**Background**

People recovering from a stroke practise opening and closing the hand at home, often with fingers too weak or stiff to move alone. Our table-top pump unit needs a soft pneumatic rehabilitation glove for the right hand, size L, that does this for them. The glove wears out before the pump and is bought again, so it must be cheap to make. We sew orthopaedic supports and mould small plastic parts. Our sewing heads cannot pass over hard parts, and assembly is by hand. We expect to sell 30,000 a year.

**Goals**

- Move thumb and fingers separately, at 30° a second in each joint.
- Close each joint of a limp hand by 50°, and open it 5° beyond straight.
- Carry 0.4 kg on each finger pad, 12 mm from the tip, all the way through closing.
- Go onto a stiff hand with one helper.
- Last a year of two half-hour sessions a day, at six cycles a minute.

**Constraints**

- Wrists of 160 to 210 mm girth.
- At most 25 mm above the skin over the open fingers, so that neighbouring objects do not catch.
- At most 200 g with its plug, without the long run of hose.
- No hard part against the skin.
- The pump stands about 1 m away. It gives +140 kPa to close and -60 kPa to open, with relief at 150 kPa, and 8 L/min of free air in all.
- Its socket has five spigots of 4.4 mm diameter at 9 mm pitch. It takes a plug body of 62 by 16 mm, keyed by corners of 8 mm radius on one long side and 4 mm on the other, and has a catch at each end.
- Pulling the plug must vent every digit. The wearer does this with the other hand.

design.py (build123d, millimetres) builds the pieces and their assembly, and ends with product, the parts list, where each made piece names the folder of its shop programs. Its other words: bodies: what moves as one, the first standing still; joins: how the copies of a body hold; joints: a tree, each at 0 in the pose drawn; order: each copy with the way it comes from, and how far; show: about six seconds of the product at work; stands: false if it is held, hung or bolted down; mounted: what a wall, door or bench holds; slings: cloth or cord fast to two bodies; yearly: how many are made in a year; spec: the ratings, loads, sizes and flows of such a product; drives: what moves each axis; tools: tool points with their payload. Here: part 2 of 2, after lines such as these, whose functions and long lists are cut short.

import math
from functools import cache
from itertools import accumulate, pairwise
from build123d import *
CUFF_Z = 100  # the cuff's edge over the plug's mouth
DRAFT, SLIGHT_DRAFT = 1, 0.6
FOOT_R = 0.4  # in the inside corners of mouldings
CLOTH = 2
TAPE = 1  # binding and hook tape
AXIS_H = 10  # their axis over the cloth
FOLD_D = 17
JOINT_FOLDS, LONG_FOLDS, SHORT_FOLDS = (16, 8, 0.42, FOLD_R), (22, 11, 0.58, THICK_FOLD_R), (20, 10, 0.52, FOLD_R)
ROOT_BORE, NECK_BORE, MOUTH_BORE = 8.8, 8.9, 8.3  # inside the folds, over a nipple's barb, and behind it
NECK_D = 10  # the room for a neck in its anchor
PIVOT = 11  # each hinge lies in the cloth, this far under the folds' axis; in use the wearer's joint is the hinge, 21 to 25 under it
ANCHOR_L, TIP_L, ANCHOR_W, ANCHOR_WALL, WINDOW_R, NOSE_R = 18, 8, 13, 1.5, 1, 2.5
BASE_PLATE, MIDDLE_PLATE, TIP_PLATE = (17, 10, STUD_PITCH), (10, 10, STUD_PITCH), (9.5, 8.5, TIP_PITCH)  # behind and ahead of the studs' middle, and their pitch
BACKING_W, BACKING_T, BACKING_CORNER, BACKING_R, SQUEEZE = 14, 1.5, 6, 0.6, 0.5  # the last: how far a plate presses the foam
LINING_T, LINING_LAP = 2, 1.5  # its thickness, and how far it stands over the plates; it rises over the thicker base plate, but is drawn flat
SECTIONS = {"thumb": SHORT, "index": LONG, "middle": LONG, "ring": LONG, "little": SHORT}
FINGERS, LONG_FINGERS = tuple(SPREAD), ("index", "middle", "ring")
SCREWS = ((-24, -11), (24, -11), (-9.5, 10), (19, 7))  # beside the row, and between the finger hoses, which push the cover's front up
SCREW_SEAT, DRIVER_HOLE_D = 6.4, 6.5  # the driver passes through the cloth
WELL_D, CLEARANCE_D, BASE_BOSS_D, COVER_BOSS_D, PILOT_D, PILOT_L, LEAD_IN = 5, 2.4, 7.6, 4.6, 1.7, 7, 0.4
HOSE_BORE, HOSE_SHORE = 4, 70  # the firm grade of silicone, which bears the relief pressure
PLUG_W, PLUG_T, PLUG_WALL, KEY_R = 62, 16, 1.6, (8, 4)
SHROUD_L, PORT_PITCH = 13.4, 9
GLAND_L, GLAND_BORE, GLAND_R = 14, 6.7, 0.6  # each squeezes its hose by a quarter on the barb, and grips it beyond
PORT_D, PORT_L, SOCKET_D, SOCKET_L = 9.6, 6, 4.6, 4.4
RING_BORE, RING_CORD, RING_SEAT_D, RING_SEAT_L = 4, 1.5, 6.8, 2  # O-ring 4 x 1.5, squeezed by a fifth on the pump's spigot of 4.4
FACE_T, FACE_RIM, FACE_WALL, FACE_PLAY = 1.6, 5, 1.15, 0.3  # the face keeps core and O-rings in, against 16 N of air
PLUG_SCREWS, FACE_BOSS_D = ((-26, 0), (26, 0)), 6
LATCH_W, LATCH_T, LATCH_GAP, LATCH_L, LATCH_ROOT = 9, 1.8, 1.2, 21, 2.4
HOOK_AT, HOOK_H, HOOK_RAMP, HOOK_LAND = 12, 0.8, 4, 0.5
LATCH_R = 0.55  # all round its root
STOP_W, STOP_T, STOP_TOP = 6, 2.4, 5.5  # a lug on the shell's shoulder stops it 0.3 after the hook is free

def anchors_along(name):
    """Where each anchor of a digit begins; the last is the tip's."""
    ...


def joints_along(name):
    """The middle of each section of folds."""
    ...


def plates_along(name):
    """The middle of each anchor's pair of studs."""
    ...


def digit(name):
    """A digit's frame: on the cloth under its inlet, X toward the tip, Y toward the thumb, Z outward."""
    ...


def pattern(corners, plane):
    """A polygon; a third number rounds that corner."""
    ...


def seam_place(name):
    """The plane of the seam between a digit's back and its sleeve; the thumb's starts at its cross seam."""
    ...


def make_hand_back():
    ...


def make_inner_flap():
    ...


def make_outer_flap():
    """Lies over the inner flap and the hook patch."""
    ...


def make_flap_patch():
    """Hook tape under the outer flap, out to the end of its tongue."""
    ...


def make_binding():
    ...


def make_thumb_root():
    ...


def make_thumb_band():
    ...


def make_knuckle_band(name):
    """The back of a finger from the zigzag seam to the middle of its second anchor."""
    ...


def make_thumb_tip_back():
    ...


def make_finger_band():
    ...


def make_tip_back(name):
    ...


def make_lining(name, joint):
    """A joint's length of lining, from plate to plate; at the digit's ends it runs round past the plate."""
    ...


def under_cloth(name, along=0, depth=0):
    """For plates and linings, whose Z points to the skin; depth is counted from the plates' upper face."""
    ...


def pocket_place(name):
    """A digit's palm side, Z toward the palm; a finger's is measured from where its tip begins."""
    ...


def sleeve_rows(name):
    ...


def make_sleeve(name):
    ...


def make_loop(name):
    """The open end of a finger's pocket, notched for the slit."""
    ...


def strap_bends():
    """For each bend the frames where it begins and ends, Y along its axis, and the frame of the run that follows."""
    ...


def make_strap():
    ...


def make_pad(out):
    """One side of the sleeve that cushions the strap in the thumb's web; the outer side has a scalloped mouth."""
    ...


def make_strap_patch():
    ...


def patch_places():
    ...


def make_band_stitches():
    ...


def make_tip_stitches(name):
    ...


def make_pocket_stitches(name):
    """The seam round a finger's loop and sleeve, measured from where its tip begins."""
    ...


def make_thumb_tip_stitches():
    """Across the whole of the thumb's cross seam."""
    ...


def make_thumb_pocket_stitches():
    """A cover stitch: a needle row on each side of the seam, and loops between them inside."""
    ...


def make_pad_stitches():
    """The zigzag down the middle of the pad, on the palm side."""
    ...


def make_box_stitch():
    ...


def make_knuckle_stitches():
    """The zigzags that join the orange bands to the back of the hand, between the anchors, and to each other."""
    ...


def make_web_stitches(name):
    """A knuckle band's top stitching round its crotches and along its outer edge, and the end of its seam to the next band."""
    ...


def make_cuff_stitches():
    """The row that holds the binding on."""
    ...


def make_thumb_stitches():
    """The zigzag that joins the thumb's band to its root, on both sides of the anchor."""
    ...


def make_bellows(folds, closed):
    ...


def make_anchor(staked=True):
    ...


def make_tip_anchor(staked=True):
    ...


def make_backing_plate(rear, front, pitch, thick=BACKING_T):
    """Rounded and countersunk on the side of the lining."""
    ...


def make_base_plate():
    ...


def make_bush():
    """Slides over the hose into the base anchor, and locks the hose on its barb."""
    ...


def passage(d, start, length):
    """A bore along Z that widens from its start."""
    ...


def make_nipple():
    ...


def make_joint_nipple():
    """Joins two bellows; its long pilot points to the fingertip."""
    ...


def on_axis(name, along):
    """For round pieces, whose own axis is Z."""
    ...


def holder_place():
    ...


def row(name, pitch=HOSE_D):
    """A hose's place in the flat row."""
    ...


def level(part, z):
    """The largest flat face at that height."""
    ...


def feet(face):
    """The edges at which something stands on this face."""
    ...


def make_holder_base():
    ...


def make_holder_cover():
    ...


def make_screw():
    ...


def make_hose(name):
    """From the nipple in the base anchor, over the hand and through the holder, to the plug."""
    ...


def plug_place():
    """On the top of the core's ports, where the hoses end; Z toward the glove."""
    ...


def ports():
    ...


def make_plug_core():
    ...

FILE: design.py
def shroud_plan(inset, z=-SHROUD_L):
    with BuildSketch(Plane.XY.offset(z)) as plan:
        Rectangle(PLUG_W - 2 * inset, PLUG_T - 2 * inset)
        fillet(plan.vertices().group_by(Axis.Y)[-1], KEY_R[0] - inset)
        fillet(plan.vertices().group_by(Axis.Y)[0], KEY_R[1] - inset)
    return plan.sketch


def make_plug_face():
    """A tray round the core, with five guide holes, and two bosses that stand on the shell's shoulder."""
    bottom, inset = -PORT_L - FACE_T, PLUG_WALL + FACE_PLAY
    with BuildPart() as face:
        extrude(shroud_plan(inset, bottom), amount=FACE_T + FACE_RIM, taper=SLIGHT_DRAFT)
        extrude(shroud_plan(inset + FACE_WALL, -PORT_L), amount=FACE_RIM, taper=-SLIGHT_DRAFT, mode=Mode.SUBTRACT)
        with BuildSketch(Plane.XY.offset(-PORT_L)):
            with Locations(*PLUG_SCREWS):
                Circle(FACE_BOSS_D / 2)
        extrude(amount=PORT_L, taper=DRAFT)
        with Locations(Pos(0, 0, bottom) * Rot(180, 0, 0)), ports():
            CounterSinkHole(SOCKET_D / 2, SOCKET_D / 2 + LEAD_IN, counter_sink_angle=60)
        with Locations(*PLUG_SCREWS):
            CounterSinkHole(PILOT_D / 2, PILOT_D / 2 + LEAD_IN, counter_sink_angle=60)
    return face.part


def latch_outline():
    """An arm (x, z) that rises from the shroud's mouth, leaning outward by the draft, with its hook."""
    mouth, lean = -SHROUD_L, math.tan(math.radians(DRAFT))
    root, inner = mouth + LATCH_ROOT, PLUG_W / 2 + LATCH_GAP
    spare = 2 * lean * (LATCH_L - HOOK_AT)
    arm = [(0, 0), (0, LATCH_L), (LATCH_T - spare / 2, LATCH_L), (LATCH_T + spare / 2, HOOK_AT), (LATCH_T + spare / 2 + HOOK_H, HOOK_AT),
           (LATCH_T + spare / 2 + HOOK_H, HOOK_AT - HOOK_LAND), (LATCH_T, HOOK_AT - HOOK_RAMP), (LATCH_T, -LATCH_ROOT)]
    return [(inner + x + lean * z, root + z) for x, z in arm] + [(PLUG_W / 2 - KEY_R[1], mouth), (PLUG_W / 2 - KEY_R[1], root)]


def latch_zone():
    """The latches' width, drafted from the mouth."""
    with BuildPart() as zone:
        with BuildSketch(Plane.XY.offset(-SHROUD_L)):
            Rectangle(2 * PLUG_W, LATCH_W)
        extrude(amount=LATCH_ROOT + LATCH_L, taper=SLIGHT_DRAFT)
    return zone.part


def latches():
    zone = latch_zone()
    with BuildPart() as arms:
        extrude(pattern(latch_outline(), Plane.XZ), amount=LATCH_W, both=True)
        mirror(about=Plane.YZ)
        add(zone, mode=Mode.INTERSECT)
    return arms.part


def latch_roots(shell):
    """The inside corners of the latches' bridges: on the shroud's wall, and at the foot of each arm."""
    low = shell.edges().filter_by_position(Axis.Z, LATCH_R - SHROUD_L, LATCH_ROOT + LATCH_R - SHROUD_L)
    return [e for e in low if abs(e.center().Y) < LATCH_W / 2 and abs(e.center().X) < PLUG_W / 2 + 2 * LATCH_GAP and abs((e % 0.5).X) < 0.5]


def latch_stops():
    """They carry the shroud's end walls on above its shoulder."""
    with BuildPart() as lugs:
        with BuildSketch():
            with GridLocations(PLUG_W, 0, 2, 1):
                Rectangle(2 * STOP_T, STOP_W)
        extrude(amount=STOP_TOP, taper=DRAFT)
        extrude(shroud_plan(0), amount=SHROUD_L + STOP_TOP, taper=SLIGHT_DRAFT, mode=Mode.INTERSECT)
    return lugs.part


def plug_outside():
    with BuildPart() as gland:
        with BuildSketch(Plane.XY.offset(GLAND_L)):
            Circle(GLAND_BORE / 2 + PLUG_WALL)
        extrude(amount=PLUG_WALL - GLAND_L, taper=-DRAFT)
        fillet(gland.edges().group_by(Axis.Z)[-1], GLAND_R)
    with BuildPart() as shell:
        extrude(shroud_plan(0), amount=SHROUD_L + PLUG_WALL, taper=SLIGHT_DRAFT)
        fillet(shell.edges().group_by(Axis.Z)[-1], GLAND_R)
        with ports():
            add(gland.part)
    return shell.part


def make_plug_shell():
    bore = passage(GLAND_BORE, GLAND_L, -GLAND_L)
    with BuildPart() as shell:
        add([plug_outside(), latches()])
        fillet(latch_roots(shell), LATCH_R)
        add(latch_stops())
        extrude(shroud_plan(PLUG_WALL), amount=SHROUD_L, taper=SLIGHT_DRAFT, mode=Mode.SUBTRACT)
        fillet(level(shell, 0).edges(), FOOT_R)
        with ports():
            add(bore, mode=Mode.SUBTRACT)
        chamfer(feet(level(shell, 0)), LEAD_IN)
        with Locations(*((*at, PLUG_WALL) for at in PLUG_SCREWS)):
            Hole(CLEARANCE_D / 2)
    return shell.part


def make_o_ring():
    with BuildPart() as ring:
        Torus((RING_BORE + RING_CORD) / 2, RING_CORD / 2)
    return ring.part


if __name__ == "__main__":
    lift, over = Pos(0, 0, CUFF_Z), Rot(180, 0, 0)
    anchor, tip_anchor, bush = make_anchor(), make_tip_anchor(), make_bush()
    base_plate, plate, tip_plate = make_base_plate(), make_backing_plate(*MIDDLE_PLATE), make_backing_plate(*TIP_PLATE)
    knuckle_lining, finger_lining, long_lining, short_lining = (make_lining(*length) for length in (("middle", 0), ("middle", 1), ("middle", 2), ("little", 1)))
    joint_bellows, long_bellows, short_bellows = make_bellows(JOINT_FOLDS, False), make_bellows(LONG_FOLDS, True), make_bellows(SHORT_FOLDS, True)
    nipple, joint_nipple, o_ring, screw = make_nipple(), make_joint_nipple(), make_o_ring(), make_screw()
    finger_band, band_stitches, finger_loop, finger_sleeve = make_finger_band(), make_band_stitches(), make_loop("middle"), make_sleeve("middle")
    patch, box_stitch, pocket_stitches = make_strap_patch(), make_box_stitch(), make_pocket_stitches("middle")
    assembly = Compound(children=[
        lift * make_hand_back(),  # Hand back-1
        lift * make_inner_flap(),  # Inner flap-1
        lift * make_outer_flap(),  # Outer flap-1
        lift * make_binding(),  # Cuff binding-1
        lift * make_thumb_root(),  # Thumb root-1
        lift * make_thumb_band(),  # Thumb band-1
        lift * make_knuckle_band("index"),  # Index knuckle band-1
        lift * make_knuckle_band("middle"),  # Middle knuckle band-1
        lift * make_knuckle_band("ring"),  # Ring knuckle band-1
        lift * make_knuckle_band("little"),  # Little knuckle band-1
        *[lift * seam_place(n) * finger_band for n in LONG_FINGERS],  # Finger band
        lift * seam_place("thumb") * make_thumb_tip_back(),  # Thumb tip back-1
        lift * seam_place("index") * make_tip_back("index"),  # Index tip back-1
        lift * seam_place("middle") * make_tip_back("middle"),  # Middle tip back-1
        lift * seam_place("ring") * make_tip_back("ring"),  # Ring tip back-1
        lift * seam_place("little") * make_tip_back("little"),  # Little tip back-1
        lift * pocket_place("thumb") * make_sleeve("thumb"),  # Thumb sleeve-1
        *[lift * pocket_place(n) * finger_sleeve for n in LONG_FINGERS],  # Finger sleeve
        lift * pocket_place("little") * make_sleeve("little"),  # Little sleeve-1
        *[lift * pocket_place(n) * finger_loop for n in LONG_FINGERS],  # Finger loop
        lift * pocket_place("little") * make_loop("little"),  # Little loop-1
        *[lift * digit(n) * Pos(s, 0, AXIS_H) * anchor for n in SECTIONS for s in anchors_along(n)[:-1]],  # Anchor
        *[lift * digit(n) * Pos(anchors_along(n)[-1], 0, AXIS_H) * tip_anchor for n in SECTIONS],  # Tip anchor
        *[lift * under_cloth(n, plates_along(n)[0]) * base_plate for n in SECTIONS],  # Base plate
        *[lift * under_cloth(n, s) * plate for n in SECTIONS for s in plates_along(n)[1:-1]],  # Backing plate
        *[lift * under_cloth(n, plates_along(n)[-1]) * tip_plate for n in SECTIONS],  # Tip plate
        *[lift * under_cloth(n, depth=BACKING_T) * knuckle_lining for n in SECTIONS],  # Knuckle lining
        *[lift * under_cloth(n, depth=BACKING_T) * finger_lining for n in LONG_FINGERS],  # Finger lining
        *[lift * under_cloth(n, depth=BACKING_T) * long_lining for n in LONG_FINGERS],  # Long tip lining
        *[lift * under_cloth(n, depth=BACKING_T) * short_lining for n in ("thumb", "little")],  # Short tip lining
        *[lift * on_axis(n, s + ANCHOR_L) * joint_bellows for n in SECTIONS for s in anchors_along(n)[:-2]],  # Joint bellows
        *[lift * on_axis(n, anchors_along(n)[-2] + ANCHOR_L) * long_bellows for n in LONG_FINGERS],  # Long tip bellows
        *[lift * on_axis(n, anchors_along(n)[-2] + ANCHOR_L) * short_bellows for n in ("thumb", "little")],  # Short tip bellows
        *[lift * on_axis(n, 0) * bush for n in SECTIONS],  # Hose bush
        *[lift * on_axis(n, plates_along(n)[0]) * nipple for n in SECTIONS],  # Inlet nipple
        *[lift * on_axis(n, s) * joint_nipple for n in SECTIONS for s in plates_along(n)[1:-1]],  # Joint nipple
        lift * make_hose("thumb"),  # Thumb hose-1
        lift * make_hose("index"),  # Index hose-1
        lift * make_hose("middle"),  # Middle hose-1
        lift * make_hose("ring"),  # Ring hose-1
        lift * make_hose("little"),  # Little hose-1
        lift * make_strap(),  # Strap-1
        lift * make_pad(CLOTH),  # Pad face-1
        lift * make_pad(-CLOTH),  # Pad lining-1
        *[lift * place * Pos(0, 0, -CLOTH - TAPE) * patch for place in patch_places()],  # Strap patch
        lift * make_flap_patch(),  # Flap patch-1
        *[lift * place * box_stitch for place in patch_places()],  # Box stitch
        lift * strap_bends()[1][2] * make_pad_stitches(),  # Pad stitches-1
        lift * make_knuckle_stitches(),  # Knuckle stitches-1
        lift * make_thumb_stitches(),  # Thumb root stitches-1
        lift * make_cuff_stitches(),  # Cuff stitches-1
        lift * make_web_stitches("index"),  # Index web stitches-1
        lift * make_web_stitches("middle"),  # Middle web stitches-1
        lift * make_web_stitches("ring"),  # Ring web stitches-1
        lift * make_web_stitches("little"),  # Little web stitches-1
        *[lift * seam_place(n) * band_stitches for n in LONG_FINGERS],  # Finger band stitches
        lift * seam_place("thumb") * make_thumb_tip_stitches(),  # Thumb tip stitches-1
        lift * seam_place("index") * make_tip_stitches("index"),  # Index tip stitches-1
        lift * seam_place("middle") * make_tip_stitches("middle"),  # Middle tip stitches-1
        lift * seam_place("ring") * make_tip_stitches("ring"),  # Ring tip stitches-1
        lift * seam_place("little") * make_tip_stitches("little"),  # Little tip stitches-1
        lift * seam_place("thumb") * make_thumb_pocket_stitches(),  # Thumb pocket stitches-1
        *[lift * pocket_place(n) * pocket_stitches for n in LONG_FINGERS],  # Finger pocket stitches
        lift * pocket_place("little") * make_pocket_stitches("little"),  # Little pocket stitches-1
        lift * plug_place() * make_plug_core(),  # Plug core-1
        lift * plug_place() * make_plug_shell(),  # Plug shell-1
        lift * plug_place() * make_plug_face(),  # Plug face-1
        *[lift * plug_place() * Pos(row(n, PORT_PITCH), 0, RING_SEAT_L / 2 - PORT_L) * o_ring for n in SECTIONS],  # O-ring
        *[lift * plug_place() * Pos(*at, PLUG_WALL) * screw for at in PLUG_SCREWS],  # Plug screw
        *[lift * holder_place() * Pos(*at, SCREW_SEAT) * over * screw for at in SCREWS],  # Holder screw
        lift * holder_place() * make_holder_base(),  # Holder base-1
        lift * holder_place() * make_holder_cover(),  # Holder cover-1
    ])

# ---------------------------------------------------------------- product

# Supply: air alone, from the pump unit that is sold apart; the glove has no wire, board or sensor.
# Five lines, one a digit: +140 kPa closes it, -60 kPa opens it, and the unit's relief valve lifts at 150 kPa.
# Each runs port, hose, inlet nipple, then the bellows and joint nipples in series to the closed tip. Pulling the plug vents them all.
WORKING_KPA, RELIEF_KPA = 140, 150
PISTON = math.pi / 4 * ((FOLD_D + ROOT_BORE) / 2) ** 2
# A knuckle's folds are stretched 6.5, 13, 20 and 24 mm at 15, 30, 45 and 55 degrees, and then push with 16.3, 13.6, 9.4 and 5.2 N.
# Less the stretch of cloth and lining, that leaves 0.38, 0.29, 0.16 and 0.04 N m. The load on the pad asks 0.32, 0.26 and 0.17 of the
# first three, so it is carried to about 42 degrees, and a limp finger closes all the way.
# On their pilots, and between anchors that stay in line, no bellows squirms at the working pressure at any stroke, nor at the relief pressure when blocked.
# The thrust tips the end anchors and so presses the lining onto the skin, which holds them. If they slip on a finger that does not give,
# the lining locks after 10.5 mm at the knuckle and 7 mm at each other joint, the slack that 55 degrees need, and still bends each joint with 0.2 N m.
JOINT_DEPTH = {"MCP": 11, "PIP": 7, "DIP": 7, "IP": 7}
SKIN_H = AXIS_H + CLOTH - SQUEEZE + BACKING_T + LINING_T / 2  # the bellows' axis over the skin, with the lining squeezed by half
RATED_SHARE = 0.82  # of the open hand's torque, which the springs leave at 15 degrees; the peak is the open hand's at the relief pressure
SPEED = 30
FINGER_LOAD, PAD_IN = 0.4, 12  # kg on each finger pad, and how far that lies from the tip
RANGE = {name: [-6, 55] if name in LONG_FINGERS else [-8, 55] for name in SECTIONS}
JOINT_NAMES = {"thumb": ("MCP", "IP"), "little": ("MCP", "PIP"), **dict.fromkeys(LONG_FINGERS, ("MCP", "PIP", "DIP"))}
JOINT_ROLL = {"thumb": 0, "index": 11, "middle": -4, "ring": -16, "little": -22}  # the fingers' joints lie flatter than the arched cloth


def torque(kpa, joint, share=1):
    return round(share * kpa * PISTON * (SKIN_H + JOINT_DEPTH[joint]) / 1e6, 2)


def copies(name):
    """The names of a digit's copies, from its base to its tip."""
    title, k, count = name.title(), list(SECTIONS).index(name), len(SECTIONS[name])
    before = sum(len(SECTIONS[n]) for n in list(SECTIONS)[:k])
    inner = [before - k + i for i in range(1, count)]
    if name in LONG_FINGERS:
        kind, n, links = "Finger", LONG_FINGERS.index(name) + 1, ("proximal", "intermediate", "distal")
        tip, bands, linings = f"Long tip bellows-{n}", ["Finger band"], [f"Finger lining-{n}", f"Long tip lining-{n}"]
    else:
        kind, n, links, short = title, 1, ("proximal", "distal"), 1 if name == "thumb" else 2
        tip, bands, linings = f"Short tip bellows-{short}", [], [f"Short tip lining-{short}"]
    return {
        "links": ["hand", *(f"{name} {link}" for link in links)],
        "anchors": [*(f"Anchor-{before + i + 1}" for i in range(count)), f"Tip anchor-{k + 1}"],
        "plates": [f"Base plate-{k + 1}", *(f"Backing plate-{i}" for i in inner), f"Tip plate-{k + 1}"],
        "linings": [f"Knuckle lining-{k + 1}", *linings],
        "bellows": [*(f"Joint bellows-{i}" for i in inner), tip],
        "backs": ["Thumb band-1" if name == "thumb" else f"{title} knuckle band-1", *(f"{band}-{n}" for band in bands), f"{title} tip back-1"],
        "stitches": [  # on each of the backs
            [] if name == "thumb" else [f"{title} web stitches-1"], *([f"{band} stitches-{n}"] for band in bands), [f"{title} tip stitches-1"]],
        "loop": [] if name == "thumb" else [f"{kind} loop-{n}"],
        "sleeve": f"{kind} sleeve-{n}",
        "pocket seam": f"{kind} pocket stitches-{n}",
        "nipples": [f"Inlet nipple-{k + 1}", *(f"Joint nipple-{i}" for i in inner)],
        "hose": f"{title} hose-1",
        "bush": f"Hose bush-{k + 1}",
    }


def at(place):
    return [round(v, 2) for v in (Pos(0, 0, CUFF_Z) * place).position]


def way(place, *direction):
    return [round(v, 4) for v in (place * Pos(*direction)).position - place.position]


def put(names, place, direction, travel=40):
    return {"put": [names] if isinstance(names, str) else names, "from": way(place, *direction), "travel": travel}


def laid(*names, how="threaded"):
    return [{"put": [name], "in_place": how} for name in names]


def digit_joins(name):
    c = copies(name)
    backs, anchors, plates, nipples, root = c["backs"], c["anchors"], c["plates"], c["nipples"], "Thumb root-1" if name == "thumb" else "Hand back-1"
    sewn = [*pairwise([root, *backs]), (c["sleeve"], backs[-1]), *((loop, back) for loop in c["loop"] for back in backs[-2:])]
    sewn += [(piece, back) for back, pieces in zip(backs, c["stitches"]) for piece in pieces]
    sewn += [(c["pocket seam"], piece) for piece in (backs[-1], *c["loop"], c["sleeve"])]
    clamped = [*((k, back) for k, back in enumerate(backs)), *((k + 1, back) for k, back in enumerate(backs)), *([(0, root)] if name == "thumb" else [])]
    staked = [*zip(anchors, plates), *((anchors[k], back) for k, back in clamped)]
    bonded = [*((plates[k], back) for k, back in clamped), *zip(plates, c["linings"]), *zip(plates[1:], c["linings"])]  # hot-melt film
    necks = [*zip(nipples, c["bellows"]), *zip(nipples[1:], c["bellows"])]
    snapped = [*zip(anchors, nipples), *zip(anchors, c["bellows"]), *zip(anchors[1:], c["bellows"]), *necks]
    pressed = [(c["hose"], other) for other in (nipples[0], c["bush"], "Plug core-1", "Plug shell-1")]
    ways = (("sew", sewn), ("stake", staked), ("snap", snapped), ("glue", bonded), ("weld", necks), ("press", pressed))
    return [[*pair, how] for how, pairs in ways for pair in pairs]


def pocket_order(name):
    """Loop and sleeve go on once the back's own seams are sewn."""
    c = copies(name)
    return [*(put(cloth, seam_place(name), (0, 0, -1), 20) for cloth in (*c["loop"], c["sleeve"])), *laid(c["pocket seam"])]


def fitting_order(name):
    """A flat, cold arm carries plates and lining in at the pocket's mouth, their film made tacky by hot air, and presses them on.
    Two pulse-heated tips in it, as wide as the heads, stake the studs, so the plates stay cool."""
    c, frame = copies(name), digit(name)

    def by_the_mouth(piece, along):
        return {"put": [piece], "path": [way(frame, 0, 0, -BACKING_T), way(frame, min(anchors_along(name)[0] + ANCHOR_L - along, -1), 0, 0), way(frame, 0, 0, -6)]}

    return [
        *(by_the_mouth(*place) for place in reversed(list(zip(c["plates"], plates_along(name))))), put(c["anchors"], frame, (0, 0, 1), 20),
        *(by_the_mouth(*place) for place in reversed(list(zip(c["linings"], joints_along(name))))),
    ]


def actuator_order(name):
    """The string is welded aside and snapped in sideways; its hose is pushed on the barb, and the bush slid down over it."""
    c, frame = copies(name), digit(name)
    first, *others = (piece for pair in zip(c["nipples"], c["bellows"]) for piece in pair)
    return [
        {"group": f"{name} actuator", "steps": [{"put": [first]}, *(put(piece, frame, (1, 0, 0), 20) for piece in others)]},
        {"put": [f"@{name} actuator"], "path": [way(frame, 0, -(ANCHOR_W + NECK_D) / 2, 0), way(frame, 0, 0, 25)]},
        *laid(c["hose"]),
        {"put": [c["bush"]], "along": c["hose"]},
    ]


bodies, joints, drives, slings, tools, flows = {"hand": ["Hand back-1"]}, [], [], [], [], []
for name in SECTIONS:
    c, frame = copies(name), digit(name)
    for k, (base, link) in enumerate(pairwise(c["links"])):
        kind, bellows, cloth = JOINT_NAMES[name][k], c["bellows"][k], [c["backs"][k], c["linings"][k], *c["stitches"][k]]
        joint = f"{name} {kind}"
        pivot = frame * Pos(joints_along(name)[k], 0, AXIS_H) * Rot(JOINT_ROLL[name], 0, 0) * Pos(0, 0, -PIVOT)
        bodies[link] = [c["anchors"][k + 1], c["plates"][k + 1], *c["nipples"][k + 1:k + 2], bellows, *cloth]
        slings += [[piece, base, link] for piece in cloth]
        joints.append({"name": joint, "type": "hinge", "on": base, "moves": link, "at": at(pivot), "axis": way(pivot, 0, 1, 0), "range": RANGE[name], "flexes": bellows})
        drives.append({"joint": joint, "by": [c["anchors"][k], bellows], "rated": torque(WORKING_KPA, kind, RATED_SHARE), "peak": torque(RELIEF_KPA, kind), "speed": SPEED})
    bodies[base] += c["loop"]
    bodies[link] += [c["sleeve"], c["pocket seam"]]
    slings += [[piece, base, link] for piece in (c["sleeve"], c["pocket seam"])]
    along, half, depth, _ = sleeve_rows(name)[-1]
    tools.append({"on": c["anchors"][-1], "at": at(pocket_place(name) * Pos(along + half - PAD_IN, 0, depth)), "payload_kg": FINGER_LOAD})
    flows.append({"of": "air", "bar": WORKING_KPA / 100, "bore": 1.5, "out": at(on_axis(name, anchors_along(name)[-1] - NECK_D / 2)),
                  "in": at(plug_place() * Pos(row(name, PORT_PITCH), 0, RING_SEAT_L - PORT_L))})

joins = [
    *(["Hand back-1", other, "sew"] for other in ("Inner flap-1", "Outer flap-1", "Cuff binding-1", "Thumb root-1", "Holder base-1", "Knuckle stitches-1")),
    *(["Knuckle stitches-1", copies(name)["backs"][0], "sew"] for name in FINGERS),
    ["Thumb root-1", "Inner flap-1", "sew"], ["Thumb root-1", "Thumb root stitches-1", "sew"],
    ["Cuff binding-1", "Cuff stitches-1", "sew"], ["Outer flap-1", "Flap patch-1", "sew"], ["Pad face-1", "Pad stitches-1", "sew"],
    *(["Strap-1", other, "sew"] for other in ("Pad face-1", "Pad lining-1", "Strap patch-1", "Strap patch-2", "Box stitch-1", "Box stitch-2")),
    ["Flap patch-1", "Inner flap-1", "sew"], ["Strap patch-1", "Hand back-1", "sew"], ["Strap patch-2", "Outer flap-1", "sew"],
    *(join for name in SECTIONS for join in digit_joins(name)),
]

world, holder, plug = Location(), holder_place(), plug_place()
order = [
    {"put": ["Hand back-1"]}, put("Thumb root-1", digit("thumb"), (0, 0, 1)), put("Cuff binding-1", world, (0, 0, -1)),
    *(put(back, digit(name), (1, 0, 0)) for name in SECTIONS for back in copies(name)["backs"]),
    *laid("Cuff stitches-1", "Knuckle stitches-1", "Thumb root stitches-1"),  # all seams of the back are sewn flat, with nothing on it
    *(step for name in SECTIONS for pieces in copies(name)["stitches"] for step in laid(*pieces)),
    *(step for name in SECTIONS for step in pocket_order(name)),
    put("Holder base-1", holder, (0, 0, 1)), *(step for name in SECTIONS for step in fitting_order(name)),
    *(step for name in SECTIONS for step in actuator_order(name)),
    put("Holder cover-1", holder, (0, 0, 1)), put([f"Holder screw-{k + 1}" for k in range(len(SCREWS))], holder, (0, 0, -1), 25),
    put("Inner flap-1", world, (0, 1, 0)),  # the wrist is closed once the driver has done
    {"group": "flap", "steps": [{"put": ["Outer flap-1"]}, put("Flap patch-1", world, (1, -1, 0))]}, put("@flap", world, (0, 1, 0)),
    put("Plug shell-1", plug, (0, 0, -1)),  # it waits further up the hoses while they are pushed on their barbs; wetted with alcohol, it is then pressed home on the core
    {"group": "ports", "steps": [{"put": ["Plug core-1"]}, put([f"O-ring-{k + 1}" for k in range(len(SECTIONS))], plug, (0, 0, -1), 10)]},
    put("@ports", plug, (0, 0, -1)), put("Plug face-1", plug, (0, 0, -1), 20), put(["Plug screw-1", "Plug screw-2"], plug, (0, 0, 1), 25),
    {"group": "strap", "steps": [
        {"put": ["Strap-1"]}, *(put(f"Strap patch-{k + 1}", place, (0, 0, -1), 10) for k, place in enumerate(patch_places())),
        *laid("Box stitch-1", "Box stitch-2"), *laid("Pad lining-1", "Pad face-1", how="wound"), *laid("Pad stitches-1")]},
    *laid("@strap", how="wound"),
]


def pose(seconds, **flexion):
    return {"move": {f"{name} {joint}": flexion.get(name, 0) for name in SECTIONS for joint in JOINT_NAMES[name]}, "seconds": seconds}


show = [
    pose(1.6, thumb=20, **dict.fromkeys(FINGERS, 45)), pose(1.7, **dict.fromkeys(SECTIONS, -5)),
    pose(1.3, thumb=20, index=33), pose(1.3, middle=38, ring=38, little=38), pose(1.3),
]


def made(names, material, finish, **more):
    return {name: {"folder": name.lower().replace(" ", "_"), "material": material, "finish": finish, **more} for name in names}


def each(*kinds, digits=SECTIONS):
    return [f"{name.title()} {kind}" for name in digits for kind in kinds]


BLACK_CLOTH = ("Hand back", "Inner flap", "Outer flap", "Cuff binding", "Thumb root", "Strap patch", "Flap patch",
               "Knuckle lining", "Finger lining", "Long tip lining", "Short tip lining")
ORANGE_CLOTH = ("Strap", "Pad face", "Pad lining", "Thumb band", "Thumb sleeve", "Finger band", *each("knuckle band", digits=FINGERS), *each("tip back"),
                *each("loop", "sleeve", digits=("finger", "little")))
SEAMS = ("Box stitch", "Pad stitches", "Knuckle stitches", "Thumb root stitches", "Finger band stitches", *each("web stitches", digits=FINGERS),
         *each("tip stitches"), *each("pocket stitches", digits=("thumb", "finger", "little")))
THREAD = {"bought": "bonded polyester sewing thread Tex 70", "material": "fabric"}
BLACK_PLASTIC = "#1c1c1f plastic"

product = {
    "name": "Pneumatic finger rehabilitation glove",
    "yearly": 30000,
    "pieces": {
        **made(BLACK_CLOTH, "fabric", "#121212 fabric"),
        **made(ORANGE_CLOTH, "fabric", "#f8912f fabric"),
        **made(("Joint bellows", "Long tip bellows", "Short tip bellows"), "LDPE", "#2a2a2c plastic", flexible=True),
        **made(("Anchor", "Tip anchor"), "PP", BLACK_PLASTIC, set=True),
        **made(("Hose bush",), "PP", BLACK_PLASTIC),
        **made(("Inlet nipple", "Joint nipple"), "HDPE", BLACK_PLASTIC),
        **made(("Base plate", "Backing plate", "Tip plate", "Holder base", "Holder cover", "Plug core", "Plug shell", "Plug face"), "ABS", BLACK_PLASTIC),
        **{name: {"bought": f"silicone hose 7 x 4, {HOSE_SHORE} Shore A, for {RELIEF_KPA / 100} bar", "material": "silicone", "finish": "#9aa3a8 rubber"} for name in each("hose")},
        **{name: {**THREAD, "finish": "#c8480f fabric"} for name in SEAMS},
        "Cuff stitches": {**THREAD, "finish": "#2a2a2a fabric"},
        **{name: {"bought": "TAPPING 2.2x8"} for name in ("Holder screw", "Plug screw")},
        "O-ring": {"bought": "ORING 4x1.5"},
    },
    "bodies": bodies, "joins": joins, "joints": joints, "drives": drives, "slings": slings, "tools": tools, "order": order, "show": show,
    "spec": {"grams": 160, "flows": flows},  # the mass is an estimate: 140 g worn, and 20 g for the plug and the short hoses as drawn
    "stands": False, "mounted": ["Hand back-1"],
}
